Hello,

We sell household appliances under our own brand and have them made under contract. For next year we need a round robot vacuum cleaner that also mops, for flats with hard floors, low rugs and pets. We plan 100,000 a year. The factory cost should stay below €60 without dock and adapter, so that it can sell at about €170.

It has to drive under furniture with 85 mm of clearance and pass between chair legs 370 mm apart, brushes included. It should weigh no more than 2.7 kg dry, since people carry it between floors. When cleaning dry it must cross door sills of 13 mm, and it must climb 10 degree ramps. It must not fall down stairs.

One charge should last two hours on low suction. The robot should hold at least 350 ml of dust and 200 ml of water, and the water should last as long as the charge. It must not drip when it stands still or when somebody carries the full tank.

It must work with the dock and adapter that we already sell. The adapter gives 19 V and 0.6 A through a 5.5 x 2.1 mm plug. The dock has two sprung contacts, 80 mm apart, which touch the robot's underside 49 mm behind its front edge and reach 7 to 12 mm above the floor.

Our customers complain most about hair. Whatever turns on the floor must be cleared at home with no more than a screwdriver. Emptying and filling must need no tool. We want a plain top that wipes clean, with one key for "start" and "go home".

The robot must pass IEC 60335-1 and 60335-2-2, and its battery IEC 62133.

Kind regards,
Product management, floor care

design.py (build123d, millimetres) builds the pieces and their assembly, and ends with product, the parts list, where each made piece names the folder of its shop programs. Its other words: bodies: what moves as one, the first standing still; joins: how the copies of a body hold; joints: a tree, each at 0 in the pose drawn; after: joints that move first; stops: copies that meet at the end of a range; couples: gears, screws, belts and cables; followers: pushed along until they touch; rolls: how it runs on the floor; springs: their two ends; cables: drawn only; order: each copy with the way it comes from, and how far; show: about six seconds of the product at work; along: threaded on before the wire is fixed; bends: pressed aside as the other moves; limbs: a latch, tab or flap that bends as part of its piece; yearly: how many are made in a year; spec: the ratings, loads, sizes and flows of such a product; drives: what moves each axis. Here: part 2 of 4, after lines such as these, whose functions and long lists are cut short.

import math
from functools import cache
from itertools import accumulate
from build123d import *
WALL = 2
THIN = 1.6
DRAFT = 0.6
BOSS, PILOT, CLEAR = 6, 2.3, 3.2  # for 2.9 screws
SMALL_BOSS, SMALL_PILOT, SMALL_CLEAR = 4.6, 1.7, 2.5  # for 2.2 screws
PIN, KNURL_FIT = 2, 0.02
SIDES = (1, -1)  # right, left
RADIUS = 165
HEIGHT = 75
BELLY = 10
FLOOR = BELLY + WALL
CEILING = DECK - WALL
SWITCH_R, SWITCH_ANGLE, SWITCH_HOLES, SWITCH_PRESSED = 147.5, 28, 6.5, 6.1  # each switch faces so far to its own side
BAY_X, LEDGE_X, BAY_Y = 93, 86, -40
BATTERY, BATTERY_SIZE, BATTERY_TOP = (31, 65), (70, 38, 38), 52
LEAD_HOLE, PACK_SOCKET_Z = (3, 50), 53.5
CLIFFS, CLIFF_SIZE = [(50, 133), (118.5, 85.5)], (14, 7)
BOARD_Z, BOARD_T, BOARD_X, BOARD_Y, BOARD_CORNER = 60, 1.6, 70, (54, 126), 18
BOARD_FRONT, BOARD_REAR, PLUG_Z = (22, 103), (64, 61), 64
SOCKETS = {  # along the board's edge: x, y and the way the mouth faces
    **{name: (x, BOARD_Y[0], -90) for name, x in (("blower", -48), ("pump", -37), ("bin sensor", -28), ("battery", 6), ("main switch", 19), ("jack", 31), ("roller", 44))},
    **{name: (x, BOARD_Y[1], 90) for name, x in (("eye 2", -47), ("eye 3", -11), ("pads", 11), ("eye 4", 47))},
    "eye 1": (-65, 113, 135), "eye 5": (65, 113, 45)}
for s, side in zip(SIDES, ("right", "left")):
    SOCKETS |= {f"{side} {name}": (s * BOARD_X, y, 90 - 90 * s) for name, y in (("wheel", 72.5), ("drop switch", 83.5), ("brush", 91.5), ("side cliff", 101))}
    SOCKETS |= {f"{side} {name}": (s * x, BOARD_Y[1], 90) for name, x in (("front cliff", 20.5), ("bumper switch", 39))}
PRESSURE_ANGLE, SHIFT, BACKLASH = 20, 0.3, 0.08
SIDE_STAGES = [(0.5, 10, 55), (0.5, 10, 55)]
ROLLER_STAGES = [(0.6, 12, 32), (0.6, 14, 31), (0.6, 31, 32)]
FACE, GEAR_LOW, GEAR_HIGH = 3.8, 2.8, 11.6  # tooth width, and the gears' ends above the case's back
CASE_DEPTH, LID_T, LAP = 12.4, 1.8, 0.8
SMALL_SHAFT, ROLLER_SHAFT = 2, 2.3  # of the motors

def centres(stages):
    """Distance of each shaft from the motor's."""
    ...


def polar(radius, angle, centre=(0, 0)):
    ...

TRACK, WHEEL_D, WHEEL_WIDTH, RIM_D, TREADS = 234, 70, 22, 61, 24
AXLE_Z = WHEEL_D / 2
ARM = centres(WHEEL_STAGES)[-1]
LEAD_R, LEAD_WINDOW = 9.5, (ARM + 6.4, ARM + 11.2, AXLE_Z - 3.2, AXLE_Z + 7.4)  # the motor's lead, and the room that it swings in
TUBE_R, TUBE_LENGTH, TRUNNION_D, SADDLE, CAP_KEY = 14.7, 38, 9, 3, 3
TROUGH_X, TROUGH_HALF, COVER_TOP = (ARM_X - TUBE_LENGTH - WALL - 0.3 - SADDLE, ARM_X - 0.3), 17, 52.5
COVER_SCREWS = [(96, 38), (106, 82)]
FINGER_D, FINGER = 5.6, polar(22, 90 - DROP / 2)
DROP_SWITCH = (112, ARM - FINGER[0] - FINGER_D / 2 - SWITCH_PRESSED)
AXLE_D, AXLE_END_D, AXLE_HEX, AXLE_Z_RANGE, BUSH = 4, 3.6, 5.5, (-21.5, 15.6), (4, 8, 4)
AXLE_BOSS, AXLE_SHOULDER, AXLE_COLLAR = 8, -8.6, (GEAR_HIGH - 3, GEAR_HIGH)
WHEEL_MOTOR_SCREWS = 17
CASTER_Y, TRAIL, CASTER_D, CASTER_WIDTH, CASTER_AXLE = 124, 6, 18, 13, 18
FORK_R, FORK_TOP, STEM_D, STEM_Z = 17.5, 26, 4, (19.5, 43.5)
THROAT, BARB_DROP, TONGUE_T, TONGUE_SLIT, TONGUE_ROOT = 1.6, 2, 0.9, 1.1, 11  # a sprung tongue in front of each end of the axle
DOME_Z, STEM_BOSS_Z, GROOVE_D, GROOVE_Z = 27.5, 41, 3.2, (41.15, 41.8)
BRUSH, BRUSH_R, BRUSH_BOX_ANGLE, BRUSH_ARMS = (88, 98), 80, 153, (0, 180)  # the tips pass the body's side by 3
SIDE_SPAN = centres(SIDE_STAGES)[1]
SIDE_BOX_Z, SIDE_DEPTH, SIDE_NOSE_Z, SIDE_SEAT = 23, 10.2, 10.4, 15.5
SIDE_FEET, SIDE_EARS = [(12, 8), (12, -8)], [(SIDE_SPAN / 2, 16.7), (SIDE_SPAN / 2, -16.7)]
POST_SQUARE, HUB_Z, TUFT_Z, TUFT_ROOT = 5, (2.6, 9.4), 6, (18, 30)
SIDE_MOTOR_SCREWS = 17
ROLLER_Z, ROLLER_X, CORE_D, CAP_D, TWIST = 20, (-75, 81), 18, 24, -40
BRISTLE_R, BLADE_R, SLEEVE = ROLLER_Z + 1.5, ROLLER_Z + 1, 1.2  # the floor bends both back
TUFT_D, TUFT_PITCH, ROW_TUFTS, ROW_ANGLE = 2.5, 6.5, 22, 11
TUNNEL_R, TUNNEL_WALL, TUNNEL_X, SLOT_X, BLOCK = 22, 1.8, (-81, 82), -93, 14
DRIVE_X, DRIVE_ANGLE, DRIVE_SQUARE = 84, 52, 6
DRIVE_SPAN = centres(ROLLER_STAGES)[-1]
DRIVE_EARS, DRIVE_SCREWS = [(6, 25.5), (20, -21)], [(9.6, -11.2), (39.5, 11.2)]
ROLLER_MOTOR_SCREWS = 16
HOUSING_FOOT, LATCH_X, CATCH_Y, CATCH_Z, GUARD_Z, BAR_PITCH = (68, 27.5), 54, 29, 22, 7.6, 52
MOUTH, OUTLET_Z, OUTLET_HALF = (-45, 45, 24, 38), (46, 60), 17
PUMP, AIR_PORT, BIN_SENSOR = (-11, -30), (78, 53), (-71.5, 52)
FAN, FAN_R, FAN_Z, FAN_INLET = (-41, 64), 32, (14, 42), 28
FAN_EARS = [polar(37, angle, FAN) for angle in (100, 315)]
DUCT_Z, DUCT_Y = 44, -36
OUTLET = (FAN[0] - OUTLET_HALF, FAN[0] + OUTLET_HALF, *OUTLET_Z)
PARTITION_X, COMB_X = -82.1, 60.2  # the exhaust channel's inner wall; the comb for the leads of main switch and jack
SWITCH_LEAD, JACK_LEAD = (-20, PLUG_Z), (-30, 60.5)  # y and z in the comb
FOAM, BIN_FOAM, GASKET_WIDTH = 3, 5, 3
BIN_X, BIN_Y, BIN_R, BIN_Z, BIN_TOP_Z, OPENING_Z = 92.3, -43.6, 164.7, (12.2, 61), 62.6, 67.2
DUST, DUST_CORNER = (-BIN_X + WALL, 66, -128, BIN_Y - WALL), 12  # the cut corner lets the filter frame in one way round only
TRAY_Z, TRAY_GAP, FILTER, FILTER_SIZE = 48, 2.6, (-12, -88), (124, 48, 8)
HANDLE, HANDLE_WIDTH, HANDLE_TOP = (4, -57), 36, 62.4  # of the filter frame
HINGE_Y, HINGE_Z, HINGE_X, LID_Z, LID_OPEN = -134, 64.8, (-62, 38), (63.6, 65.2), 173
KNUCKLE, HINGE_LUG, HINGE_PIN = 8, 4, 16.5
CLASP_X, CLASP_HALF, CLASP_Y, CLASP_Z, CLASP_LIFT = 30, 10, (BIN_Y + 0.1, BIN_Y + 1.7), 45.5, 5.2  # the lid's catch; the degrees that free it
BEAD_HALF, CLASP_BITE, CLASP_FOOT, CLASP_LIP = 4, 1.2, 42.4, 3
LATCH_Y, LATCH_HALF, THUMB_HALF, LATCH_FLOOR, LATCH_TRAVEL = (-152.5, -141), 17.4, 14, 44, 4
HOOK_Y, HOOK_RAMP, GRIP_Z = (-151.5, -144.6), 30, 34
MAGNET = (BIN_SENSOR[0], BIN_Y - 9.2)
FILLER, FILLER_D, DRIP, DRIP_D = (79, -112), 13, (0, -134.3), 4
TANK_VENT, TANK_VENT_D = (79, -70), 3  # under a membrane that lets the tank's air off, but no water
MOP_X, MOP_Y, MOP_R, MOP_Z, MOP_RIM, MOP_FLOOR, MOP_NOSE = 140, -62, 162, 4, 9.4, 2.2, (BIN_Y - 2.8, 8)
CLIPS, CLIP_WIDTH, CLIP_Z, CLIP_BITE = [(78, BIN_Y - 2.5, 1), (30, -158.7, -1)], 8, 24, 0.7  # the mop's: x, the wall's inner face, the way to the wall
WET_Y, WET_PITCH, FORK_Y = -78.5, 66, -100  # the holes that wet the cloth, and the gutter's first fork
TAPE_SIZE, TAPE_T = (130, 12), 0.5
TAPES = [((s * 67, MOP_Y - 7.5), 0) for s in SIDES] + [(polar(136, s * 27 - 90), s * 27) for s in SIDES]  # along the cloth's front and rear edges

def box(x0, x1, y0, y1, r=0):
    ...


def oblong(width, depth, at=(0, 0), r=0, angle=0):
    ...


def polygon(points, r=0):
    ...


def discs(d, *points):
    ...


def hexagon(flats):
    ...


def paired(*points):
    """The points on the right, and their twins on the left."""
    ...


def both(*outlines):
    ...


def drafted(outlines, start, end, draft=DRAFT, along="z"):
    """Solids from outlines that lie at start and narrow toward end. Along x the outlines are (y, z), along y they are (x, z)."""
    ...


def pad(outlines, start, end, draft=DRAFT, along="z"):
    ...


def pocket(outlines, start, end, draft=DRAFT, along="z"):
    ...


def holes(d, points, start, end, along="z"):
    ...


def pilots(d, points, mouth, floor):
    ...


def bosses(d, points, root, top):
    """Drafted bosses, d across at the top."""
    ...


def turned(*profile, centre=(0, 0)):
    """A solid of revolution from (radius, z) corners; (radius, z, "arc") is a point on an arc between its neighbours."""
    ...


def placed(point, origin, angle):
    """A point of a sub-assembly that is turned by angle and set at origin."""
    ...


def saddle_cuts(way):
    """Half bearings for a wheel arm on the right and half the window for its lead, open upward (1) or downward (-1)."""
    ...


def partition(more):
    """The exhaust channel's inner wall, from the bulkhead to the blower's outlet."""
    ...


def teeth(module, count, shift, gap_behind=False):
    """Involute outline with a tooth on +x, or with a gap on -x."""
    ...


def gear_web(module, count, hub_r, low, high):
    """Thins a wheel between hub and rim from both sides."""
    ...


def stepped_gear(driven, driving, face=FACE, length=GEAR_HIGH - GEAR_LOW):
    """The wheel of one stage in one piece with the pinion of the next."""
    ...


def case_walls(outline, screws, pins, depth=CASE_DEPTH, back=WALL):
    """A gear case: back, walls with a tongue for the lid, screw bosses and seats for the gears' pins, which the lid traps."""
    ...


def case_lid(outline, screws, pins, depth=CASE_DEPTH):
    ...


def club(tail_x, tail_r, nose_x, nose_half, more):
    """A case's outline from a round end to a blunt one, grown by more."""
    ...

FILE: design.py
def make_wheel_hub():
    """z = 0 is the wheel's middle; the side toward the gear case is +z."""
    half, r = WHEEL_WIDTH / 2, RIM_D / 2
    top = AXLE_SHOULDER + half + 1
    with BuildPart() as hub:
        add(turned((0, -half), (r - 0.2, -half), (r, 0), (r - 0.2, half), (0, half)))
        pocket(discs(RIM_D - 2 * WALL), half, 1)
        pocket(discs(RIM_D - 2 * WALL), -half, -1)
        pad(discs(8.6), -1, -half + 0.5)
        pad(discs(8.6), 1, top)
        pad([oblong(r - 5, 1.5, polar((r + 2) / 2, 60 * k), 0, 60 * k) for k in range(6)], -1, -half + 2)
        holes(AXLE_END_D - 2 * KNURL_FIT, [(0, 0)], -half, top)
    return hub.part


def make_tyre():
    """Two rows of treads, half a pitch apart."""
    half, r = WHEEL_WIDTH / 2, RIM_D / 2
    with BuildPart() as tyre:
        add(turned((r - 0.2, -half), (WHEEL_D / 2 - 0.8, -half), (WHEEL_D / 2 - 0.1, 1 - half), (WHEEL_D / 2, 0), (WHEEL_D / 2 - 0.1, half - 1), (WHEEL_D / 2 - 0.8, half), (r - 0.2, half), (r, 0)))
        for way, first in ((1, 0.25), (-1, 0.75)):
            angles = [(k + first) * 360 / TREADS for k in range(TREADS)]
            pocket([oblong(3.4, 2.8, polar(WHEEL_D / 2, a), 0, a) for a in angles], way * half, way * 0.8, 1)
    return tyre.part


def cover_body():
    return drafted(box(*TROUGH_X, ARM - TROUGH_HALF, ARM + TROUGH_HALF, 1.5), AXLE_Z, COVER_TOP)[0]


@cache
def make_right_wheel_cover():
    """Shuts the arm's two bearings, and carries the drop switch and the stop for the hanging wheel."""
    x, y = DROP_SWITCH
    reach = FINGER[0] + FINGER_D / 2
    with BuildPart() as cover:
        add(cover_body())
        # Ears, each between two gussets
        for ear_x, ear_y in COVER_SCREWS:
            way = math.copysign(1, ARM - ear_y)
            pad(oblong(9.6, 11, (ear_x, ear_y + way * 1.8), 1), AXLE_Z, AXLE_Z + WALL)
            with BuildPart():
                pad(polygon([(ear_y - way * 3.5, AXLE_Z + 1), (ear_y + way * 6, AXLE_Z + 1), (ear_y + way * 6, AXLE_Z + 12)]), ear_x - 6, ear_x + 6, 0, "x")
                add(drafted([oblong(1.5, 20, (ear_x + s * 3.9, ear_y)) for s in SIDES], AXLE_Z + 1, COVER_TOP), mode=Mode.INTERSECT)
        pocket(box(TROUGH_X[0] + SADDLE, TROUGH_X[1] - SADDLE, ARM - TROUGH_HALF + 1.8, ARM + TROUGH_HALF - 1.8), AXLE_Z, COVER_TOP - WALL)
        add(saddle_cuts(-1), mode=Mode.SUBTRACT)
        holes(CLEAR, COVER_SCREWS, AXLE_Z, AXLE_Z + WALL)
        holes(4.7, COVER_SCREWS, AXLE_Z, AXLE_Z + 0.85)
        pad(oblong(3.4, 6, (TROUGH_X[1] - 2.2, ARM - reach - 2.95)), COVER_TOP, COVER_TOP + 7)
        pad(oblong(12, 4, DROP_SWITCH), COVER_TOP, COVER_TOP + 1)
        pad(discs(PIN - 0.1, (x - SWITCH_HOLES / 2, y), (x + SWITCH_HOLES / 2, y)), COVER_TOP + 1, COVER_TOP + 4, 0)
    return cover.part


def make_left_wheel_cover():
    with BuildPart() as cover:
        add(make_right_wheel_cover().mirror(Plane.YZ))
    return cover.part


# ---- Caster ----
def make_caster_fork():
    """The roller snaps out downward with its axle, so that hair can be cleared from below. The floor pushes the axle up and back, away from the tongues."""
    top, x, z = CASTER_D + 3, CASTER_WIDTH / 2 + 0.4, CASTER_D / 2
    with BuildPart() as fork:
        pad(discs(2 * FORK_R), BELLY + 1, top)
        fillet(fork.faces().sort_by(Axis.Z)[-1].edges(), 1.5)
        pocket(discs(2 * (FORK_R - THIN)), BELLY + 1, top - WALL)
        with BuildPart():
            cheek = [(-13.5, top - 1), (-12.8, BELLY + 1), (-TRAIL - 2, 5.6), (-TRAIL + 2, 5.6), (12.8, BELLY + 1), (13.5, top - 1)]
            pad(polygon(cheek), -x - 4, x + 4, 0, "x")
            add(drafted(both(box(x, x + 3.4, -20, 20)), top - 1, 5), mode=Mode.INTERSECT)
        bosses(8, [(0, 0)], top - 1, FORK_TOP)
        holes(STEM_D - 0.08, [(0, 0)], top - WALL, FORK_TOP)
        r, low = PIN / 2 + 0.02, z - 4
        throat = [(r, z), (THROAT / 2, z - BARB_DROP), (1.3, low)]
        keyhole = discs(2 * r, (-TRAIL, z))[0] + polygon([(-TRAIL + y, h) for y, h in throat] + [(-TRAIL - y, h) for y, h in throat[::-1]])
        pocket(keyhole, -CASTER_AXLE / 2 - 0.15, CASTER_AXLE / 2 + 0.15, 0, "x")
        # Two slits free each tongue; the wall behind the seat's rear half keeps the axle in lengthwise
        pocket(keyhole & box(-TRAIL - 0.3, 0, low, top), -x - 4, x + 4, 0, "x")
        pocket(oblong(2 * x + 8, TONGUE_SLIT, (0, r + TONGUE_T + TONGUE_SLIT / 2 - TRAIL)), low, TONGUE_ROOT)
    return fork.part


def make_caster_roller():
    half, r = CASTER_WIDTH / 2, CASTER_D / 2
    with BuildPart() as roller:
        add(turned((1.1, -half), (r - 1.4, -half), (r, 0, "arc"), (r - 1.4, half), (1.1, half)))
        for way in SIDES:
            pocket(discs(2 * r - 5.4)[0] - discs(6)[0], way * half, way * 1, 2)
    return roller.part


def stem_profile():
    (low, high), r = STEM_Z, STEM_D / 2
    return [(0, low), (r - 0.3, low), (r, low + 0.5), (r, FORK_TOP), (3.5, FORK_TOP), (3.5, DOME_Z - 0.05), (r, DOME_Z - 0.05), (r, high - 0.4), (r - 0.4, high), (0, high)]


def make_caster_stem():
    with BuildPart() as stem:
        add(turned(*stem_profile()))
        pocket(discs(2 * STEM_D)[0] - discs(GROOVE_D)[0], *GROOVE_Z, 0)  # for a DIN 6799 clip
    return stem.part


def pin_profile(length):
    """A pin with a flat head on z = 0, and a knurl under it."""
    r = PIN / 2
    return [(0, -length), (r - 0.2, -length), (r, 0.4 - length), (r, 0), (1.6, 0), (1.6, 0.5), (1.4, 0.7), (0, 0.7)]


def make_hinge_pin():
    with BuildPart() as pin:
        add(turned(*pin_profile(HINGE_PIN)))
    return pin.part


# ---- Side brushes: the motor stands on the brush's axis; z = 0 is the gearbox's back. ----
SIDE_FACE, SIDE_GEAR_Z = 3, (2.4, 9.4)


def side_outline(more):
    with BuildSketch() as outline:
        add(discs(2 * (14.7 + more), (0, 0), (SIDE_SPAN, 0)))
    return outline.sketch


def make_side_gearbox():
    with BuildPart() as case:
        case_walls(side_outline, SIDE_EARS, [(SIDE_SPAN, 0)], SIDE_DEPTH, THIN)
        pad(discs(12.6), 0, SIDE_NOSE_Z - SIDE_BOX_Z)
        pad(discs(11), THIN, THIN + 0.6, 0)
        pocket(discs(8.3), THIN + 0.6, SIDE_NOSE_Z - SIDE_BOX_Z)
        bosses(BOSS, SIDE_FEET, 0, SIDE_SEAT - SIDE_BOX_Z)
        pilots(PILOT, SIDE_FEET, SIDE_SEAT - SIDE_BOX_Z, 0.6)
    return case.part


def make_side_gearbox_lid():
    with BuildPart() as lid:
        case_lid(side_outline, SIDE_EARS, [(SIDE_SPAN, 0)], SIDE_DEPTH)
        holes(6.6, [(0, 0)], SIDE_DEPTH, SIDE_DEPTH + LID_T)
        holes(2.3, [(0, way * SIDE_MOTOR_SCREWS / 2) for way in SIDES], SIDE_DEPTH, SIDE_DEPTH + LID_T)
    return lid.part


def make_side_gear():
    return stepped_gear(*SIDE_STAGES, SIDE_FACE, SIDE_GEAR_Z[1] - SIDE_GEAR_Z[0])


def make_brush_spindle():
    module, _, count = SIDE_STAGES[1]
    low, neck, tip = SIDE_GEAR_Z[0], HUB_Z[1] - SIDE_BOX_Z, HUB_Z[1] - SIDE_BOX_Z - 3
    with BuildPart() as spindle:
        pad(teeth(module, count, -SHIFT), low, low + SIDE_FACE, 0)
        gear_web(module, count, 5.5, low, low + SIDE_FACE)
        pad(discs(8.06), low, neck)
        pad(oblong(POST_SQUARE, POST_SQUARE, r=0.6), neck, tip, 0)
        pocket(discs(4.2), low + SIDE_FACE, tip + 7.5)
        pilots(SMALL_PILOT, [(0, 0)], tip, tip + 6)
    return spindle.part


def brush_core_body():
    """The core without its hollows. Two lugs key it in the rubber."""
    low, high = HUB_Z
    with BuildPart() as body:
        add(turned((0, low), (4.9, low), (5, TUFT_Z), (4.9, high), (0, high)))
        pad(oblong(24, 2.6, r=0.8), TUFT_Z - 0.8, TUFT_Z + 0.8, 0)
    return body.part


def make_brush_core():
    """The square socket carries the torque; the screw only keeps the brush on, and forms its own thread in the nylon spindle."""
    low, high = HUB_Z
    with BuildPart() as core:
        add(brush_core_body())
        pocket(oblong(POST_SQUARE + 0.1, POST_SQUARE + 0.1, r=0.6), high, high - 3, 0)
        pocket(discs(5), low, high - 4.6)
        holes(SMALL_CLEAR, [(0, 0)], low, high)
    return core.part


def make_brush_hub():
    """A rubber boss with two arms, moulded round the core and the tufts' roots."""
    (low, high), (root, end) = HUB_Z, TUFT_ROOT
    with BuildPart() as hub:
        add(turned((0, low), (7.5, low), (10, TUFT_Z - 1.2), (10.1, TUFT_Z), (10, TUFT_Z + 1.4), (7.5, high), (0, high)))
        for way in SIDES:
            pad(oblong(2 * end, 5.4), TUFT_Z, TUFT_Z + way * 1.8, 5)
        pocket([oblong(end - root + 1, 3, polar((root + end + 1) / 2, a)) for a in BRUSH_ARMS], TUFT_Z - 0.7, TUFT_Z + 0.7, 0)
        add(brush_core_body(), mode=Mode.SUBTRACT)
    return hub.part


def make_tuft():
    """A bundle of nylon bristles along +x, its root moulded into the hub."""
    root, bend = TUFT_ROOT[0], TUFT_ROOT[1] + 4
    with BuildPart() as tuft:
        side = [(root, TUFT_Z - 0.7), (bend, TUFT_Z - 0.7), (BRUSH_R, 0), (BRUSH_R, 0.9), (bend, TUFT_Z + 0.7), (root, TUFT_Z + 0.7)]
        pad(polygon(side), -6, 6, 0, "y")
        tips = [p for k in range(5) for p in ((BRUSH_R - abs(k - 2) * 0.3, 2 * k - 4.5), (BRUSH_R - abs(k - 2) * 0.3, 2 * k - 3.5), (bend + 14, 0.9 * k - 1.35))][:-1]
        add(drafted(polygon([(root, 1.5), (root, -1.5), (bend, -1.5), *tips, (bend, 1.5)]), 0, 10, 0), mode=Mode.INTERSECT)
    return tuft.part


def cut_ring(outer, inner, thickness):
    with BuildPart() as ring:
        pad(discs(outer)[0] - discs(inner)[0], 0, thickness, 0)
    return ring.part


def make_felt_washer():
    return cut_ring(14, 7.9, 1)


# ---- Main roller ----
ROLLER_LENGTH = ROLLER_X[1] - ROLLER_X[0]
CORE_HALF = ROLLER_LENGTH / 2 - WALL
ROW_HALF = CORE_HALF - 1
DRIVE_PINS = [(DRIVE_SPAN - x, 0) for x in centres(ROLLER_STAGES)[1:-1]]


def drive_outline(more):
    return club(0, 11.3, DRIVE_SPAN + 5.2, 11, more)


def make_roller_gearbox():
    motor = (DRIVE_SPAN, 0)
    with BuildPart() as case:
        case_walls(drive_outline, DRIVE_SCREWS, DRIVE_PINS)
        pad([oblong(7, abs(v) - 8.5, (u, (v + math.copysign(15.5, v)) / 2), 1) for u, v in DRIVE_EARS], 0, WALL)
        holes(SMALL_CLEAR, DRIVE_EARS, 0, WALL)
        pad(discs(13), 0, -2.5)
        pad(discs(12), WALL, WALL + 0.6, 0)
        pocket(discs(9.25), WALL + 0.6, -2.5)
        holes(10.1, [motor], 0, WALL)
        holes(2.8, [(DRIVE_SPAN, way * ROLLER_MOTOR_SCREWS / 2) for way in SIDES], 0, WALL)
    return case.part


def make_roller_gearbox_lid():
    with BuildPart() as lid:
        case_lid(drive_outline, DRIVE_SCREWS, DRIVE_PINS)
        pad(discs(8), CASE_DEPTH, CASE_DEPTH - 0.6, 0)
        pad(discs(3.9), CASE_DEPTH - 0.6, CASE_DEPTH - 4.6)  # journal for the roller's gear
    return lid.part


def make_idler():
    module, _, count = ROLLER_STAGES[1]
    with BuildPart() as gear:
        pad(teeth(module, count, -SHIFT, True), GEAR_HIGH - FACE, GEAR_HIGH, 0)
        gear_web(module, count, 3, GEAR_HIGH - FACE, GEAR_HIGH)
        pad(discs(5.2), GEAR_HIGH - FACE, GEAR_LOW)
        holes(PIN + 0.2, [(0, 0)], GEAR_LOW, GEAR_HIGH)
    return gear.part


def make_roller_gear():
    module, _, count = ROLLER_STAGES[2]
    neck = ROLLER_X[1] + 0.2 - DRIVE_X
    with BuildPart() as gear:
        pad(teeth(module, count, SHIFT, True), GEAR_HIGH - FACE, GEAR_HIGH, 0)
        gear_web(module, count, 5.4, GEAR_HIGH - FACE, GEAR_HIGH)
        pad(discs(10.4), GEAR_HIGH - FACE, GEAR_LOW)
        pad(discs(9), GEAR_LOW, neck)
        pad(oblong(DRIVE_SQUARE, DRIVE_SQUARE, r=0.8), neck, neck - 5)
        pocket(discs(4.15), GEAR_HIGH, neck + 1)
        holes(2.4, [(0, 0)], neck + 1, neck - 3.5)
    return gear.part


def core_bores():
    """The hollow of the roller's core from each end: round at the bush, a hexagon at the drive."""
    idle = drafted(discs(14), -CORE_HALF, 3 - CORE_HALF, 0) + drafted(discs(12.7), 3 - CORE_HALF, -1)
    return idle, drafted(hexagon(13), CORE_HALF, CORE_HALF - 9) + drafted(discs(12.7), CORE_HALF - 9, 1)


def tuft_spots():
    """Height and angle of each tuft: two V-shaped rows."""
    heights = [(k - (ROW_TUFTS - 1) / 2) * TUFT_PITCH for k in range(ROW_TUFTS)]
    return [(z, ROW_ANGLE + row + TWIST * abs(z) / ROW_HALF) for row in (0, 180) for z in heights]


def tuft_places():
    return [Pos(0, 0, z) * Rot(0, 0, angle) * Rot(0, 90, 0) for z, angle in tuft_spots()]


def make_roller_core(drilled=True):
    with BuildPart() as core:
        Cylinder(CORE_D / 2, 2 * CORE_HALF)
        for bore in core_bores():
            add(bore, mode=Mode.SUBTRACT)
        if drilled:
            add([place * drafted(discs(TUFT_D), 4, CORE_D / 2 + 1, 0)[0] for place in tuft_places()], mode=Mode.SUBTRACT)
    return core.part


def make_drive_cap():
    with BuildPart() as cap:
        pad(discs(CAP_D), 0, WALL)
        pad(hexagon(12.9), 0, -6)
        pocket(oblong(DRIVE_SQUARE + 0.3, DRIVE_SQUARE + 0.3, r=0.8), WALL, -4)
    return cap.part


def make_idle_cap():
    with BuildPart() as cap:
        pad(discs(CAP_D), 0, -WALL)
        pad(discs(13.9), 0, 2.9, 0)
        chamfer(cap.faces().sort_by(Axis.Z)[-1].edges(), 0.3)
        pad(discs(5), -WALL, -WALL - 8)
        pocket(discs(10.5), 2.9, 0)
        holes(2, [(0, 0)], 0, -WALL - 6)
    return cap.part


def make_roller_bush():
    with BuildPart() as bush:
        pad(oblong(BLOCK, BLOCK, r=1.5), 0, -11.5)
        pocket(oblong(BLOCK - 2.6, BLOCK - 2.6, r=1) - discs(7.6)[0], -11.5, -WALL)
        pocket(discs(5.25), 0, -11.5)
    return bush.part


def make_roller_tuft():
    # Along +z from the roller's axis. The bristles are folded over a wire staple, which wedges them in the hole
    r = TUFT_D / 2 + 0.02
    with BuildPart() as tuft:
        add(turned((0, 6.4), (r - 0.2, 6.4), (r, 6.6), (r, CORE_D / 2 + SLEEVE), (1.7, BRISTLE_R - 0.1), (0, BRISTLE_R)))
    return tuft.part


def make_roller_blade():
    """A rubber sleeve, moulded over the core, with two V-shaped blades. Their ends lead, and sweep toward the throat."""
    r = CORE_D / 2
    section = Rot(0, 0, -TWIST / 2) * polygon([(r + 0.4, -0.85), (BLADE_R, -0.5), (BLADE_R, 0.5), (r + 0.4, 0.85)])
    with BuildPart() as sleeve:
        Cylinder(r + SLEEVE, 2 * ROW_HALF)
        with BuildPart():
            wing = Solid.extrude_linear_with_rotation(section, (0, 0, 0), (0, 0, ROW_HALF - 1), TWIST)
            add([Rot(0, 0, angle) * half for angle in (0, 180) for half in (wing, wing.mirror(Plane.XY))])
            for way in SIDES:  # notches where the guard's bars pass
                pocket(discs(50), way * BAR_PITCH / 2 - 2, way * BAR_PITCH / 2 + 2, 0)
        # Windows in which the tufts stand, between four rings that close round the core
        rings = [-ROW_HALF + 2.5, -BAR_PITCH / 2, BAR_PITCH / 2, ROW_HALF - 2.5]
        for way in SIDES:
            pocket([box(-5, 5, a + 1.5, b - 1.5, 1) for a, b in zip(rings, rings[1:])], 0, way * (r + 2), -DRAFT, "y")
        holes(CORE_D, [(0, 0)], -ROW_HALF, ROW_HALF)
    return sleeve.part


def tunnel_solid(more):
    r = TUNNEL_R + more
    with BuildSketch() as section:
        with BuildLine():
            Polyline((-r, ROLLER_Z), (-r - 0.1, FLOOR), (r + 0.1, FLOOR), (r, ROLLER_Z))
            ThreePointArc((r, ROLLER_Z), (0, ROLLER_Z + r - 0.05), (-r, ROLLER_Z))
        make_face()
    ends = drafted(box(TUNNEL_X[0] - more, TUNNEL_X[1] + more / 2, -40, 40), FLOOR, 50)[0]
    return drafted(section.sketch, -100, 100, 0, "x")[0].intersect(ends).solids()[0]


def bulkhead_solid():
    with BuildPart() as plate:
        pad(box(-BAY_X + 0.4, BAY_X - 0.4, BAY_Y - 2, BAY_Y + 2.3), FLOOR, CEILING - 0.3)
        pocket(box(-100, 100, BAY_Y - 5, BAY_Y), 0, HEIGHT, 0)
    return plate.part


def bulkhead_ports():
    """Throat, air outlet, the air nozzle's hole, and room for the lip of the lid's catch."""
    throat = drafted(box(*MOUTH, 2), BAY_Y, -9, DRAFT, "y")
    lip = box(CLASP_X - CLASP_HALF, CLASP_X + CLASP_HALF, CLASP_FOOT - 1, CLASP_FOOT + THIN + 1)
    return throat + drafted([box(*OUTLET, 2), *discs(5, AIR_PORT), lip], BAY_Y, BAY_Y + 2.4, 0, "y")


def drive_ears():
    return [placed(p, (0, ROLLER_Z), DRIVE_ANGLE) for p in DRIVE_EARS]


def drive_holes():
    return drafted(discs(SMALL_PILOT, *drive_ears()), DRIVE_X, DRIVE_X - 5.5, 0, "x") + drafted(discs(13.3, (0, ROLLER_Z)), DRIVE_X, DRIVE_X - 2.6, 0, "x")


def make_brush_housing():
    half, top = MOUTH[1], MOUTH[3] + WALL
    feet = paired(HOUSING_FOOT, (HOUSING_FOOT[0], -HOUSING_FOOT[1]))
    with BuildPart() as housing:
        add([tunnel_solid(TUNNEL_WALL), bulkhead_solid()])
        pad(box(-half - 2.3, half + 2.3, BAY_Y + 1, -5), FLOOR, top)
        pad(box(SLOT_X - WALL, -70, -BLOCK / 2 - 2.3, BLOCK / 2 + 2.3), FLOOR, ROLLER_Z + BLOCK / 2 + 2.1)
        # Flange for the gearbox
        with BuildPart():
            pad(polygon([(-23.9, FLOOR), (31.4, FLOOR), (31.2, 26), (9, 44), (-19.5, 44), (-23.6, 36)]), DRIVE_X - 4, DRIVE_X, 0, "x")
            add(drafted(box(TUNNEL_X[1] - 0.2, DRIVE_X + 5, -40, 40), FLOOR, 50), mode=Mode.INTERSECT)
        for y, z in drive_ears():
            pad(box(DRIVE_X - 6.8, DRIVE_X - 1, y - 2.1, y + 2.1), z + 2.3, z - 7 if y < 0 else FLOOR, -DRAFT)
        # Feet, gussets and the pump's boss
        pad([oblong(BOSS + 0.3, 8.5, (x, y - math.copysign(1.1, y)), 2.5) for x, y in feet], FLOOR, FLOOR + 9)
        pad(box(-COMB_X - 0.7, -COMB_X + 0.7, BAY_Y + 1, -15), FLOOR, top - 6)
        pad([box(PUMP[0] + 19, PUMP[0] + 29, BAY_Y + 1, PUMP[1] - 6.1), box(PUMP[0] + 19, PUMP[0] + 29, PUMP[1] + 6.1, PUMP[1] + 7.5)], top - 1, top + 6)  # between these the pump can't turn
        # Wall of the exhaust channel, and a comb for the leads of main switch and jack
        pad(partition(0), FLOOR, CEILING - 3.1)
        pad(box(COMB_X - 1.2, COMB_X + 1.2, BAY_Y + 1, -14), FLOOR, CEILING - 3.5)
        for (y, z), width in ((SWITCH_LEAD, 4.2), (JACK_LEAD, 3)):
            pocket(oblong(4, width, (COMB_X, y)), z - 1.4, CEILING, -DRAFT)
        bosses(BOSS, [PUMP], top - 1, top + 7)
        pilots(PILOT, [PUMP], top + 7, top - 0.5)
        pilots(PILOT, feet, FLOOR, FLOOR + 9)
        # Tunnel, slot for the roller's bush, and the hollow under the throat
        add(tunnel_solid(0), mode=Mode.SUBTRACT)
        pocket(box(SLOT_X, -70, -BLOCK / 2 - 0.3, BLOCK / 2 + 0.3), FLOOR, ROLLER_Z + BLOCK / 2 + 0.1)
        pocket(box(-half, half, BAY_Y + 2.3, -TUNNEL_R - TUNNEL_WALL - 0.1), FLOOR, MOUTH[2] - WALL)
        add(bulkhead_ports() + drive_holes(), mode=Mode.SUBTRACT)
    return housing.part


def latch_windows():
    """Openings under the guard's barbs, through which the mould forms their 45 degree ramps: 12 N at one edge pull the guard off."""
    half = [(CATCH_Y + 3, 0), (CATCH_Y + 3, CATCH_Z + 3.05), (CATCH_Y - 3, CATCH_Z - 2.95)]
    ramps = polygon(half + [(-y, z) for y, z in half[::-1]])
    shafts = drafted([oblong(9, 2.6, (x, y)) for x, y in paired((LATCH_X, CATCH_Y + 0.9), (LATCH_X, -CATCH_Y - 0.9))], GUARD_Z, CATCH_Z + 3)
    return [shaft.intersect(drafted(ramps, -70, 70, 0, "x")[0]).solids()[0] for shaft in shafts]


def make_roller_guard():
    middle, y = sum(ROLLER_X) / 2, CATCH_Y - 0.3
    with BuildPart() as guard:
        pad(box(SLOT_X - 3, DRIVE_X - 0.3, -34, 34, 3), BELLY, GUARD_Z, 20)
        pad(box(ROLLER_X[0] + 3, ROLLER_X[1] - 3, -22.4, -20.5), GUARD_Z, 4.5)
        edges = [ROLLER_X[0] - 2.3, middle - BAR_PITCH / 2, middle + BAR_PITCH / 2, ROLLER_X[1] + 1.9]
        pocket([box(a + 1.2, b - 1.2, -19.4, 19.4, 2) for a, b in zip(edges, edges[1:])], BELLY, GUARD_Z)
        pocket([oblong(4, 16, (x, 0)) for x in edges[1:3]], BELLY, BELLY - 0.8, 0)  # the bars clear the roller's sleeve
        holes(7, paired(HOUSING_FOOT, (HOUSING_FOOT[0], -HOUSING_FOOT[1])), BELLY, GUARD_Z)
        # Ribs that trap the roller's bush
        pad([box(ROLLER_X[0] - 13, ROLLER_X[0] - 3, way * 4 - 0.8, way * 4 + 0.8) for way in SIDES], BELLY, ROLLER_Z - BLOCK / 2 - 0.1)
        pad(box(ROLLER_X[0] - 14.2, ROLLER_X[0] - 12.1, -6, 6), BELLY, ROLLER_Z + 2)
        # Four latches
        arm = [(y - 1.6, BELLY), (y - 1.3, CATCH_Z + 3.8), (y - 0.2, CATCH_Z + 3.8), (y + 0.95, CATCH_Z + 1.1), (y + 1, BELLY)]
        with BuildPart():
            pad(both(polygon(arm)), -70, 70, 0, "x")
            add(drafted(both(box(LATCH_X - 4, LATCH_X + 4, -40, 40)), BELLY, 30), mode=Mode.INTERSECT)
        add(latch_windows(), mode=Mode.SUBTRACT)
    return guard.part


def make_guard_lip():
    with BuildPart() as lip:
        pad(oblong(ROLLER_LENGTH - 8, GUARD_Z - 0.4, r=0.8), 0, 1.5, 0)
    return lip.part


# ---- Air ----
def duct_solid(inset):
    """The duct's outside, or its bore, which a core draws out of backward."""
    x, y = FAN
    half, top, low = OUTLET_HALF + THIN - inset, THIN - inset, DUCT_Z + 1.3 * bool(inset)
    with BuildPart() as duct:
        pad(polygon([(DUCT_Y, low), (y + 25, low + 1.3 * bool(inset)), (y + 25, 55.3 + top), (25, 56 + top), (DUCT_Y, OUTLET_Z[1] + top)]), x - 25, x + 25, 0, "x")
        with BuildSketch(mode=Mode.PRIVATE) as plan:
            with BuildLine():
                Polyline((x + half - 1.1, y), (x + half, DUCT_Y - 2), (x - half, DUCT_Y - 2), (x - half + 1.1, y))
                ThreePointArc((x - half + 1.1, y), (x, y + half - 1.2), (x + half - 1.1, y))
            make_face()
        add(drafted(plan.sketch, DUCT_Z, 70), mode=Mode.INTERSECT)
    return duct.part


def make_duct():
    boss = (-BOARD_REAR[0], BOARD_REAR[1])
    with BuildPart() as duct:
        add(duct_solid(0))
        with BuildPart():
            pad(box(OUTLET[0] - 4.2, OUTLET[1] + 4.2, DUCT_Y - 2, DUCT_Y + WALL), DUCT_Z, OUTLET_Z[1] + 4)
            pocket(box(-100, 0, DUCT_Y - 5, DUCT_Y), 0, HEIGHT, 0)
        with BuildSketch(mode=Mode.PRIVATE) as flange:
            add(discs(55, FAN) + discs(9, *FAN_EARS))
            add([oblong(15, 9.4, ((x + 0.2 * (FAN[0] - x)), (y + 0.2 * (FAN[1] - y))), 0, math.degrees(math.atan2(y - FAN[1], x - FAN[0]))) for x, y in FAN_EARS])
        pad(flange.sketch, DUCT_Z, DUCT_Z + WALL)
        bosses(BOSS, [boss], DUCT_Z + 1, BOARD_Z)
        pad(box(boss[0] + 2, OUTLET[0] + 0.5, boss[1] - 0.7, boss[1] + 0.7), DUCT_Z + 1, DUCT_Z + 11)
        add(duct_solid(THIN), mode=Mode.SUBTRACT)
        holes(FAN_INLET, [FAN], DUCT_Z, DUCT_Z + 3)
        holes(CLEAR, FAN_EARS, DUCT_Z, DUCT_Z + WALL)
        pilots(PILOT, [boss], BOARD_Z, DUCT_Z + WALL)
    return duct.part


def framed(x0, x1, y0, y1, more, r=2):
    return box(x0 - more, x1 + more, y0 - more, y1 + more, r)


def make_duct_gasket():
    with BuildPart() as gasket:
        pad(framed(*OUTLET, 4) - framed(*OUTLET, 0), 0, FOAM, 0)
    return gasket.part


def bin_gasket_corners():
    (x0, x1, z0, z1), w = MOUTH, GASKET_WIDTH
    return [(x0 - w, z0 - w), (x1 + w, z0 - w), (x1 + w, z1 + w), (OUTLET[1] + w, z1 + w), (OUTLET[1] + w, OUTLET[3] + w), (OUTLET[0] - w, OUTLET[3] + w), (OUTLET[0] - w, z1 + w), (x0 - w, z1 + w)]

def make_bin_gasket():
    """Squeezed by 1 to 1.4, of which the latch's play gives 0.5 back."""
    with BuildPart() as gasket:
        pad(polygon(bin_gasket_corners(), 2) - [framed(*MOUTH, 0), framed(*OUTLET, 0)], 0, BIN_FOAM, 0)
    return gasket.part


def make_blower_ring():
    return cut_ring(46, FAN_INLET + 2, FOAM)


def make_battery_pad():
    with BuildPart() as cushion:
        pad(oblong(50, 24, r=2), 0, 1.5, 0)
    return cushion.part


def make_air_nozzle():
    """A cup whose thin lip the tank spreads by 1.6, three times the latch's play; its stem takes the pump's hose."""
    with BuildPart() as nozzle:
        add(turned((0.75, -8), (1.6, -8), (1.8, -3.8), (3, -2.5), (2.75, -2.1), (2.75, 0), (3.9, 0), (4, 1.8), (5.6, 5.1), (5.4, 5.3), (3, 2.1), (0.75, 1.4)))
    return nozzle.part


# ---- Bin with water tank and mop ----
def bin_plan(inset):
    with BuildSketch() as plan:
        Circle(BIN_R - inset)
        add(box(inset - BIN_X, BIN_X - inset, -170, BIN_Y - inset), mode=Mode.INTERSECT)
        fillet([v for v in plan.vertices() if abs(v.X) > 80], 3.5 - inset)
    return plan.sketch


def latch_plan(more, rear=-170):
    (back, front), a, b = LATCH_Y, LATCH_HALF + more, THUMB_HALF + more
    return polygon([(-a, front + more), (a, front + more), (a, back - more), (b, back - more), (b, rear), (-b, rear), (-b, back - more), (-a, back - more)])


def dust_plan(more, r):
    x0, x1, y0, y1 = DUST[0] - more, DUST[1] + more, DUST[2] - more, DUST[3] + more
    cut = DUST_CORNER + more * (2 - math.sqrt(2))
    return polygon([(x0, y0), (x1 - cut, y0), (x1, y0 + cut), (x1, y1), (x0, y1)], r)


def tank_plan(inset):
    more = THIN + inset
    with BuildSketch(mode=Mode.PRIVATE) as plan:
        add(bin_plan(WALL + inset))
        add([dust_plan(more, 3 + inset), box(-100, 0, DUST[2] - more, 0), box(0, DUST[1] + more, FILTER[1], 0), latch_plan(WALL + inset)], mode=Mode.SUBTRACT)
    return plan.sketch


def clips():
    return [(s * x, y, way) for x, y, way in CLIPS for s in SIDES]


def clip_socket(x, y, way, more):
    """The room in which a clip of the mop flexes, seen from above."""
    return box(x - CLIP_WIDTH / 2 - 0.3 - more, x + CLIP_WIDTH / 2 + 0.3 + more, y + way * 2 * more, y - way * (3 + more))


def clip_windows(side):
    """Windows in the bin's front (1) or rear wall (-1) for the barbs of the mop's clips."""
    return [cut for x, y, way in clips() if way == side for cut in drafted(oblong(CLIP_WIDTH + 0.4, 4, (x, CLIP_Z + 2)), y - way * 0.3, y + way * 15, -DRAFT, "y")]


def bin_ports():
    """Mouth, air outlet, the seat of the tank's valve, and the front clips' windows."""
    outlet = box(OUTLET[0], OUTLET[1], TRAY_Z + WALL, BIN_Z[1] - WALL, 2)
    return drafted([box(*MOUTH, 2), outlet, *discs(3, AIR_PORT)], BIN_Y + 0.1, BIN_Y - WALL - 0.6, 0, "y") + clip_windows(1)


def bead_section(more):
    """The bead that the lid's catch snaps over: a 30 degree lead-in, and a 70 degree face under it."""
    root, tip = BIN_Y - 0.6, CLASP_Y[0] + 0.2 + CLASP_BITE + more
    under = lambda y: CLASP_Z - more + (y - CLASP_Y[0]) * math.tan(math.radians(20))
    return polygon([(root, under(root)), (tip, under(tip)), (tip, under(tip) + 0.5 + 2 * more), (root, under(tip) + 0.5 + 2 * more + (tip - root) * math.sqrt(3))])


def make_bin():
    (low, high), (x0, x1, y0, y1) = BIN_Z, DUST
    floor, socket_top = low + WALL, CLIP_Z + 4.6
    with BuildPart() as tub:
        pad(bin_plan(0), high, low)
        # Dust room, and the tank round its right and rear sides
        pocket(dust_plan(0, 1.5), high, floor)
        pocket(tank_plan(0), high, floor)
        # Well for the latch. Under it a finger goes in from behind, and hooks up behind the rear wall
        pocket(latch_plan(0.3), high, LATCH_FLOOR)
        pocket(latch_plan(0, WALL - BIN_R + 1), low, LATCH_FLOOR - WALL)
        pocket(box(0.05 - THUMB_HALF, THUMB_HALF - 0.05, -170, LATCH_Y[0]), low, GRIP_Z)
        pad(discs(3.6, (0, sum(LATCH_Y) / 2)), LATCH_FLOOR, LATCH_FLOOR + 4)
        # Ribs that carry the filter frame
        ribs = [oblong(1.2, 7, at) for at in ((-66, y0 + 2.5), (44, y0 + 2.5), (-66, y1 - 2.5), (54, y1 - 2.5))] + [oblong(7, 1.2, (x, FILTER[1])) for x in (x0 + 2.5, x1 - 2.5)]
        pad(ribs, TRAY_Z, floor - 1, -DRAFT)
        # Sockets for the mop's clips, closed toward dust and water
        with BuildPart():
            pad([clip_socket(*clip, 1.8) for clip in clips()], socket_top + 1.8, floor - 1, -DRAFT)
            add(drafted(bin_plan(1), high, low), mode=Mode.INTERSECT)
        pocket([clip_socket(*clip, 0) for clip in clips()], socket_top, low, -DRAFT)
        holes(DRIP_D, [DRIP], low, floor)
        pad(bead_section(0), CLASP_X - BEAD_HALF, CLASP_X + BEAD_HALF, 0, "x")
        add(bin_ports() + clip_windows(-1), mode=Mode.SUBTRACT)
    return tub.part


def hinge_lugs():
    return [x + way * ((KNUCKLE + HINGE_LUG) / 2 + 0.3) for x in HINGE_X for way in SIDES]


def make_bin_top():
    low, turn = BIN_Z[1], math.radians(LID_OPEN)
    stop_y = HINGE_Y - (LID_Z[1] - HINGE_Z - 2 * math.cos(turn)) / math.sin(turn)
    with BuildPart() as top:
        pad(bin_plan(0), low, BIN_TOP_Z)
        pad(tank_plan(0.08) - tank_plan(1.28), low, low - 1.5, 0)  # lip that locates the top in the tank, and hides the weld's flash
        pad(tank_plan(-1.25) - tank_plan(-0.35), low, low - 0.4, 45)  # energy director, unbroken round the tank: it melts into the wall's top
        ridges = [box(DUST[0] - 1.3, DUST[0] - 0.7, DUST[2], DUST[3] - 2), box(DUST[0] + 2, DUST[1] - 2, DUST[3] + 0.7, DUST[3] + 1.3)]
        pad(ridges, low, low - 0.25, 45)  # smaller ones along the dust room's two outer walls
        pocket([dust_plan(0, 1.5), box(-THUMB_HALF - 0.3, THUMB_HALF + 0.3, -170, LATCH_Y[0] - 1.5), box(-8.3, 8.3, HOOK_Y[0] - 0.25, HOOK_Y[1] + 0.15)], low, BIN_TOP_Z, 0)
        holes(FILLER_D, [FILLER], low, BIN_TOP_Z)
        holes(TANK_VENT_D, [TANK_VENT], low, BIN_TOP_Z)
        pad([oblong(HINGE_LUG, 5.4, (x, HINGE_Y)) for x in hinge_lugs()], BIN_TOP_Z, HINGE_Z + 2.1)
        holes(PIN - KNURL_FIT, [(HINGE_Y, HINGE_Z)], HINGE_X[0] - 10, HINGE_X[1] + 10, "x")
        pad(both(box(18, 52, stop_y - 1.2, stop_y)), HINGE_Z + 2, BIN_TOP_Z, -DRAFT)  # the open lid lies on these ribs
    return top.part


def lid_outline():
    return box(-BIN_X + 0.1, DUST[1] + WALL, HINGE_Y + 2.5, BIN_Y - 0.4, 3)


def clasp_window():
    """The window of the lid's catch, whose sill lies under the bin's bead."""
    back, front = CLASP_Y[0] - 0.2, CLASP_Y[1] + 0.2
    return drafted(box(CLASP_X - BEAD_HALF - 0.4, CLASP_X + BEAD_HALF + 0.4, CLASP_Z, CLASP_Z + 4.6), back, front, 0, "y")


def make_bin_lid():
    (low, high), (back, front) = LID_Z, CLASP_Y
    with BuildPart() as lid:
        pad(lid_outline(), low, high)
        # Catch: a leaf down the bin's front, whose window snaps over the bead, with a lip for a fingertip
        pad(box(CLASP_X - CLASP_HALF, CLASP_X + CLASP_HALF, BIN_Y - 2, front), low, high, 0)
        pad(box(CLASP_X - CLASP_HALF, CLASP_X + CLASP_HALF, back, front), low, CLASP_FOOT)
        pad(box(CLASP_X - CLASP_HALF + 1, CLASP_X + CLASP_HALF - 1, CLASP_FOOT + 0.3, CLASP_FOOT + 0.3 + THIN), front - 0.6, front + CLASP_LIP, 2, "y")
        add(clasp_window(), mode=Mode.SUBTRACT)
        # Hinge, with ribs that carry a push on the open lid
        pocket([oblong(HINGE_LUG + 1, 7.4, (x, HINGE_Y)) for x in hinge_lugs()], low, high, 0)
        pad([oblong(KNUCKLE, 16, (x, HINGE_Y + 8)) for x in HINGE_X], low, high + 1.2, 0)
        pad([box(x - 0.7, x + 0.7, DUST[2] + 2.5, -55) for hinge_x in HINGE_X for x in (hinge_x - 3, hinge_x + 3)], low, low - 5)
        for x in HINGE_X:
            pad(discs(4, (HINGE_Y, HINGE_Z)), x - KNUCKLE / 2, x + KNUCKLE / 2, 0, "x")
        holes(PIN + 0.2, [(HINGE_Y, HINGE_Z)], HINGE_X[0] - 10, HINGE_X[1] + 10, "x")
        # Ribs that hold the filter down
        pad([oblong(1.4, FILTER_SIZE[1] - 6, (FILTER[0] + way * (FILTER_SIZE[0] / 2 - 1.5), FILTER[1])) for way in SIDES], low, TRAY_Z + THIN + 0.4 + FILTER_SIZE[2])
    return lid.part


def make_lid_seal():
    with BuildPart() as seal:
        pad(dust_plan(1.5, 2) - dust_plan(-2, 2), 0, 1.5, 0)
    return seal.part


def make_bin_latch():
    low, high, (back, front) = LATCH_FLOOR + LATCH_TRAVEL, BIN_Z[1], LATCH_Y
    tip = OPENING_Z + LATCH_TRAVEL - 1
    with BuildPart() as latch:
        pad(box(-LATCH_HALF, LATCH_HALF, back, front, 1), low, high)
        with BuildSketch(mode=Mode.PRIVATE) as thumb:
            Circle(BIN_R - 0.3)
            add(box(-THUMB_HALF, THUMB_HALF, -170, back + 1), mode=Mode.INTERSECT)
        pad(thumb.sketch, low, low + 2.5)
        pad([box(-10, 10, y - 0.6, y + 0.6) for y in (-161.5, -158.5, -155.5)], low + 2.5, low + 3.1, 20)
        # Hook: a wall with three fins, on whose ramp the housing's rim presses the latch down
        with BuildPart():
            foot = tip - (HOOK_Y[1] - HOOK_Y[0] - 1) * math.tan(math.radians(HOOK_RAMP))
            pad(polygon([(HOOK_Y[0], high), (HOOK_Y[1], high), (HOOK_Y[1] - 0.1, foot), (HOOK_Y[0] + 0.9, tip), (HOOK_Y[0] + 0.1, tip)]), -9, 9, 0, "x")
            pocket(both(box(1, 6, HOOK_Y[0] + WALL, front)), high, tip, -DRAFT)
            add(drafted(box(-8, 8, -170, -140), high, tip), mode=Mode.INTERSECT)
        pocket(box(THIN - LATCH_HALF, LATCH_HALF - THIN, back + THIN, front - THIN), low, high - WALL)
        pad(discs(3.6, (0, (back + front) / 2)), high - WALL, high - WALL - 4)
    return latch.part


def handle_window():
    return drafted(box(HANDLE[0] - HANDLE_WIDTH / 2 + 3, HANDLE[0] + HANDLE_WIDTH / 2 - 3, TRAY_Z + THIN + 1, HANDLE_TOP - 2.6, 2), HANDLE[1] - 1.3, HANDLE[1] + 45, -DRAFT, "y")


def make_filter_frame():
    """The fine filter is potted in it all round, and the two are changed as one."""
    width, depth, high = FILTER_SIZE
    with BuildPart() as frame:
        pad(dust_plan(-TRAY_GAP, 2), TRAY_Z, TRAY_Z + THIN)
        pad(oblong(HANDLE_WIDTH, 2.4, HANDLE, 1), TRAY_Z + THIN, HANDLE_TOP)
        add(handle_window(), mode=Mode.SUBTRACT)
        pad(oblong(width + 3.4, depth + 3.4, FILTER, 2), TRAY_Z + THIN, TRAY_Z + high)
        pocket(oblong(width + 0.1, depth + 0.1, FILTER), TRAY_Z + THIN, TRAY_Z + high, -DRAFT)
        with BuildSketch(mode=Mode.PRIVATE) as grid:
            with Locations(FILTER):
                with GridLocations((width - 2) / 4, (depth - 2) / 2, 4, 2):
                    RectangleRounded((width - 2) / 4 - 2.4, (depth - 2) / 2 - 2.4, 1.5)
        pocket(grid.sketch, TRAY_Z + THIN, TRAY_Z)
        pad(discs(8.6, MAGNET)[0] - discs(6.15, MAGNET)[0], TRAY_Z + THIN, TRAY_Z + THIN + 2.8, 0)  # for the magnet that tells the bin is in
    return frame.part


def make_filter_seal():
    """Foam round the frame, which wipes the dust room's walls by 0.4: no air passes the filter by, and a finger lifts it out."""
    with BuildPart() as seal:
        pad(dust_plan(0.25, 2) - dust_plan(-TRAY_GAP, 2), 0, 2, 0)
    return seal.part


FLAP, FLAP_T = (MOUTH[0] - 2, MOUTH[1] + 2, MOUTH[2] - 2, MOUTH[3] + 8), 0.075


def make_flap():
    """A film over the bin's mouth: some 100 Pa lift it, and it keeps the dust in."""
    with BuildPart() as flap:
        pad(box(*FLAP, 2), 0, FLAP_T, 0)
    return flap.part


def make_filler_plug():
    r = FILLER_D / 2
    with BuildPart() as plug:
        add(turned((0, 0), (r - 1.5, 0), (r - 1.5, -4), (r - 0.4, -4), (r + 0.6, -2.2), (r + 0.3, -1.7), (r + 0.3, 0), (r + 2, 0), (r + 2, 1.6), (0, 1.6)))
        pad(oblong(8, 12, (0, r + 5), 3), 0.4, 1.6, 0)
    return plug.part


def mop_plan(inset, front):
    with BuildSketch() as plan:
        Circle(MOP_R - inset)
        add(box(inset - MOP_X, MOP_X - inset, -170, front), mode=Mode.INTERSECT)
        fillet([v for v in plan.vertices() if abs(v.X) > 80], 8 - inset)
    return plan.sketch


def under_nose(lift):
    """What lies under the ramp at the plate's front, or under its inside."""
    slope = (MOP_NOSE[1] - MOP_Z) / (MOP_NOSE[0] - MOP_Y)
    return drafted(polygon([(MOP_Y, 0), (MOP_Y + 30, 0), (MOP_Y + 30, MOP_Z + lift + 30 * slope), (MOP_Y, MOP_Z + lift)]), -RADIUS, RADIUS, 0, "x")[0]


def wet_holes():
    return paired((WET_PITCH / 2, WET_Y), (1.5 * WET_PITCH, WET_Y))


def gutter(width):
    """From the drip valve it forks twice, so that the ways to the four holes are equally long."""
    runs = [(DRIP, (0, FORK_Y)), ((-WET_PITCH, FORK_Y), (WET_PITCH, FORK_Y))]
    runs += [run for s in SIDES for run in (((s * WET_PITCH, FORK_Y), (s * WET_PITCH, WET_Y)), ((s * WET_PITCH / 2, WET_Y), (s * 1.5 * WET_PITCH, WET_Y)))]
    with BuildSketch() as plan:
        add([oblong(abs(b[0] - a[0]) + width, abs(b[1] - a[1]) + width, ((a[0] + b[0]) / 2, (a[1] + b[1]) / 2)) for a, b in runs])
        add(oblong(width + 5, width + 5, DRIP))
    return plan.sketch


def clip_shafts():
    """Openings under the barbs of the mop's clips, through which the mould forms their 45 degree ramps: 10 N at one edge pull the mop off."""
    shafts = []
    for x, y, way in clips():
        ramp_side = polygon([(y - way, 0), (y + 4 * way, 0), (y + 4 * way, CLIP_Z + 4.05), (y - way, CLIP_Z - 0.95)])
        shaft = drafted(box(x - CLIP_WIDTH / 2 - 0.5, x + CLIP_WIDTH / 2 + 0.5, y - 0.35 * way, y + 2.6 * way), MOP_Z, CLIP_Z + 4)[0]
        shafts += shaft.intersect(drafted(ramp_side, x - 6, x + 6, 0, "x")[0]).solids()
    return shafts


def make_mop_plate():
    """Clips under the bin, and comes off by hand for dry cleaning and for rugs."""
    rim, floor, nose = MOP_RIM, MOP_Z + MOP_FLOOR, MOP_NOSE[0]
    body = drafted(mop_plan(0, nose), rim, MOP_Z, 10)[0].cut(under_nose(0))
    with BuildPart() as plate:
        add(body)
        add(drafted(mop_plan(1.8, nose - 1), rim, floor, 10)[0].cut(under_nose(MOP_FLOOR)), mode=Mode.SUBTRACT)
        with BuildPart():
            # Ribs, of which the tall ones bear on the bin, and the gutter's walls
            pad(both(box(111.4, 112.6, -115, nose - 4)) + [box(-108, 108, -115.6, -114.4)], floor - 1, rim)
            pad(both(box(19.4, 20.6, -157, nose - 8), box(82.4, 83.6, -135, nose - 8)), floor - 1, BIN_Z[0])
            pad(gutter(5.6), floor - 1, rim)
            # Four clips
            for x, y, way in clips():
                arm = [(-1.75, floor - 1), (-1.5, CLIP_Z + 3.8), (-0.5, CLIP_Z + 3.8), (CLIP_BITE, CLIP_Z + 1.3), (CLIP_BITE + 0.2, floor - 1)]
                side = drafted(polygon([(y + way * u, z) for u, z in arm]), x - 6, x + 6, 0, "x")[0]
                add(side.intersect(drafted(oblong(CLIP_WIDTH, 10, (x, y)), floor - 1, CLIP_Z + 4)[0]).solids())
            add(body.fuse(drafted(box(-LEDGE_X, LEDGE_X, -170, 0), rim, CLIP_Z + 4, 0)[0]), mode=Mode.INTERSECT)
        pocket(gutter(3), floor, BIN_Z[0], -DRAFT)
        holes(2, wet_holes(), MOP_Z, floor)
        pocket([oblong(TAPE_SIZE[0] + 0.6, TAPE_SIZE[1] + 0.6, at, 1, angle) for at, angle in TAPES], MOP_Z, MOP_Z + 2 * TAPE_T, 0)  # the tapes lie flush, so that the whole plate bears on the cloth
        add(clip_shafts(), mode=Mode.SUBTRACT)
    return plate.part


def make_mop_cloth():
    # Drawn as the floor presses it; free, its pile is half a millimetre thicker
    with BuildPart() as cloth:
        pad(mop_plan(1, MOP_Y), 0, MOP_Z, 0)
    return cloth.part


def board_corners(inset=0):
    rear, front, x, cut = BOARD_Y[0] + inset, BOARD_Y[1] - inset, BOARD_X - inset, BOARD_CORNER
    return [(-x, rear), (x, rear), (x, front - cut), (x - cut, front), (cut - x, front), (-x, front - cut)]


def make_main_board():
    with BuildPart() as board:
        pad(polygon(board_corners()), 0, BOARD_T, 0)
        holes(CLEAR, paired(BOARD_FRONT, BOARD_REAR), 0, BOARD_T)
        holes(3, [(SOCKETS[name][0], BOARD_Y[0] + 5.2) for name in ("battery", "main switch")], 0, BOARD_T)  # for the pegs of the Micro-Fit sockets
    return board.part


# ---- Bought parts ----
def pan_screw(d, length, head_d, head_h, point):
    r, rim = d / 2, head_d / 2
    with BuildPart() as screw:
        add(turned((0, -length), (r - point * 0.5, -length), (r, point - length), (r, 0), (rim, 0), (rim, head_h * 0.55), (rim * 0.65, head_h), (0, head_h)))
        pocket([oblong(d, d / 4), oblong(d / 4, d)], head_h, head_h * 0.45, 0)
    return screw.part


def make_long_screw():
    return pan_screw(2.9, 9.5, 5.5, 2.4, 2.3)


def make_blower_screw():
    return pan_screw(2.9, 13, 5.5, 2.4, 2.3)


def make_short_screw():
    return pan_screw(2.9, 8, 5.5, 2.4, 2.3)


def make_lid_screw():
    return pan_screw(2.2, 8, 4.2, 1.8, 1.8)


def make_small_screw():
    return pan_screw(2.2, 6.5, 4.2, 1.8, 1.8)


def make_motor_screw():
    return pan_screw(2.5, 5, 5, 2.1, 0.4)


def make_side_motor_screw():
    return pan_screw(2, 4, 4, 1.6, 0.3)


def dowel(length):
    with BuildPart() as pin:
        Cylinder(PIN / 2, length, align=(Align.CENTER, Align.CENTER, Align.MIN))
        chamfer(pin.edges().filter_by(GeomType.CIRCLE), 0.2)
    return pin.part


def make_bush():
    return cut_ring(BUSH[1], BUSH[0] + 0.02, BUSH[2])


def make_e_clip():
    with BuildPart() as clip:
        pad(discs(7.3)[0] - [discs(3.2)[0], box(-1.35, 1.35, 0, 5)], 0, 0.6, 0)
    return clip.part


def motor_can(d, length, boss_d, shaft_d, screws, thread):
    """A brushed motor: its face on z = 0, the can below."""
    pad(discs(d), 0, -length, 0)
    pad(discs(boss_d), 0, 1.5, 0)
    holes(thread, [(0, way * screws / 2) for way in SIDES], 0, -4)
    holes(shaft_d + 0.04, [(0, 0)], 2, -length - 5)


def make_wheel_motor():
    with BuildPart() as motor:
        pad([oblong(2, 0.5, (0, way * 9.5)) for way in SIDES], -30, -32, 0)
        pad(discs(22)[0] - discs(6)[0], -32, -33, 0)  # encoder board
        pad(oblong(1.6, 3, (8.3, 0)), -33, -36.4, 0)  # Hall sensor
        pad(oblong(1.4, 5.6, (-LEAD_R, 0)), -33, -33.5, 0)  # the pads of its lead
        motor_can(24.4, 30.8, 6.4, SMALL_SHAFT, WHEEL_MOTOR_SCREWS, 2.5)
    return motor.part


def make_wheel_motor_shaft():
    with BuildPart() as shaft:
        pad(discs(SMALL_SHAFT), -36, 7.5, 0)
        pad(discs(12), -33.6, -36, 0)  # the encoder's magnet
    return shaft.part


def make_side_motor():
    with BuildPart() as motor:
        pad([oblong(0.5, 2.4, (12, way * 4)) for way in SIDES], -19, -22.5, 0)
        motor_can(32, 19.5, 6.4, SMALL_SHAFT, SIDE_MOTOR_SCREWS, 2)
    return motor.part


def make_roller_motor():
    with BuildPart() as motor:
        pad([oblong(0.5, 2.8, (way * 9, 0)) for way in SIDES], -37, -42.8, 0)
        motor_can(27.7, 37.8, 10, ROLLER_SHAFT, ROLLER_MOTOR_SCREWS, 2.5)
    return motor.part


def motor_shaft(d, low, high):
    with BuildPart() as shaft:
        pad(discs(d), low, high, 0)
    return shaft.part


def make_blower():
    """Brushless centrifugal blower: the inlet on top, the outlet to the left."""
    low, high = FAN_Z
    ears = [(x - FAN[0], y - FAN[1]) for x, y in FAN_EARS]
    with BuildPart() as blower:
        pad([*discs(2 * FAN_R), box(-FAN_R, 0, -FAN_R + 0.5, -14)], low + 10, high, 0)
        pad(discs(50), low, low + 10, 0)  # motor and its driver
        pad([oblong(14, 8, (0.92 * x, 0.92 * y), 2, math.degrees(math.atan2(y, x))) for x, y in ears], DUCT_Z - 3, DUCT_Z, 0)
        pocket([*discs(2 * FAN_R - 3), box(-FAN_R, 0, -FAN_R + 2, -15.5)], low + 11.5, high - 1.5, 0)
        holes(FAN_INLET, [(0, 0)], high, high - 2)
        holes(3.04, [(0, 0)], low + 2, low + 12)
        holes(CLEAR, ears, DUCT_Z - 3, DUCT_Z)
    return blower.part


def make_impeller():
    low, high = FAN_Z[0] + 12.5, FAN_Z[1] - 2.5
    with BuildPart() as impeller:
        add(turned((0, FAN_Z[0] + 2.2), (1.5, FAN_Z[0] + 2.2), (1.5, low), (26, low), (26, low + 1), (7, low + 1), (2, low + 6), (0, low + 6)))
        pad([oblong(15, 0.9, polar(19, 40 * k), 0, 40 * k + 42) for k in range(9)], low + 1, high - 1, 0)
        pad(discs(52)[0] - discs(FAN_INLET)[0], high - 1, high, 0)
    return impeller.part


def make_battery():
    """Four 18650 cells and their protection board in a sleeve. The lead follows it out of the door, and unplugs at its socket."""
    length, width, high = BATTERY_SIZE
    with BuildPart() as pack:
        pad(oblong(width, high, (0, high / 2), 9.4), -length / 2, length / 2, 0, "x")
        pad(oblong(9.4, 5.4, (LEAD_HOLE[0] - BATTERY[0], LEAD_HOLE[1] - BATTERY[1])), high - 9, PACK_SOCKET_Z - FLOOR - 1, 0)
    return pack.part


def make_switch():
    """Microswitch 13 x 6 lying on z = 0, its lever toward +y."""
    with BuildPart() as case:
        pad(box(-6.4, 6.4, -1.5, 5, 0.4), 0, 5.8, 0)
        pad([oblong(0.5, 3.6, (x, -3.2)) for x in (-5.08, 0, 5.08)], 2.3, 3.5, 0)
        holes(PIN, [(way * SWITCH_HOLES / 2, 0) for way in SIDES], 0, 5.8)
        holes(1.3, [LEVER_HINGE], 1.2, 4.6)
    return case.part


LEVER_HINGE, LEVER_LIFT = (-5.4, 5.3), 12.5


def make_switch_lever():
    with BuildPart() as lever:
        pad([*discs(1.2, LEVER_HINGE), oblong(10.8, 0.3, polar(5.4, LEVER_LIFT, LEVER_HINGE), 0, LEVER_LIFT)], 1.3, 4.5, 0)
    return lever.part


def make_cliff_sensor():
    with BuildPart() as sensor:
        pad(oblong(*CLIFF_SIZE), 0, 12, 0)
        pad(oblong(8, 4), 12, 16, 0)  # socket
        pad(discs(4, (-3.2, 0), (3.2, 0)), 0, -1.5, 15)  # emitter and detector
    return sensor.part


def make_obstacle_sensor():
    """Hangs under z = 0 by its ear, and looks along +y."""
    with BuildPart() as sensor:
        pad(box(-4, 4, -4, 8, 1), -THIN, 0, 0)
        pad(box(-8, 8, 4, 10.5, 1), -12, 0, 0)
        pad(discs(4.6, (-4, -7), (4, -7)), 10.5, 13, 15, "y")
        holes(CLEAR, [(0, 0)], -THIN, 0)
    return sensor.part


def make_bin_sensor():
    with BuildPart() as sensor:
        pad(oblong(12, 9), 0, 1, 0)
        pad(oblong(7, 4.5), 1, 5, 0)  # socket
    return sensor.part


def make_pump():
    with BuildPart() as pump:
        pad(oblong(12, 10, (0, -2), 3), 5, 24, 0, "x")  # motor
        pad(oblong(12, 12, (0, -1), 1), 24, 38, 0, "x")  # head
        pad(discs(3, (0, -1)), 38, 43, 0, "x")
        pad(box(-4, 6, -4, 4, 1), 0, THIN, 0)
        holes(CLEAR, [(0, 0)], 0, THIN)
    return pump.part


def make_check_valve():
    """Duckbill: lets the pump's air into the tank, and no water out. Its stem is in the wall, from z = 0 down."""
    with BuildPart() as valve:
        add(turned((0.8, -1.8), (1.65, -1.8), (1.65, 0), (3, 0), (3, 1), (2, 1), (2, 6), (0, 6), (0, 5), (0.8, 2)))
        pocket(both(polygon([(2.1, 2), (2.1, 6.1), (0.3, 6.1)])), -3, 3, 0, "y")
    return valve.part
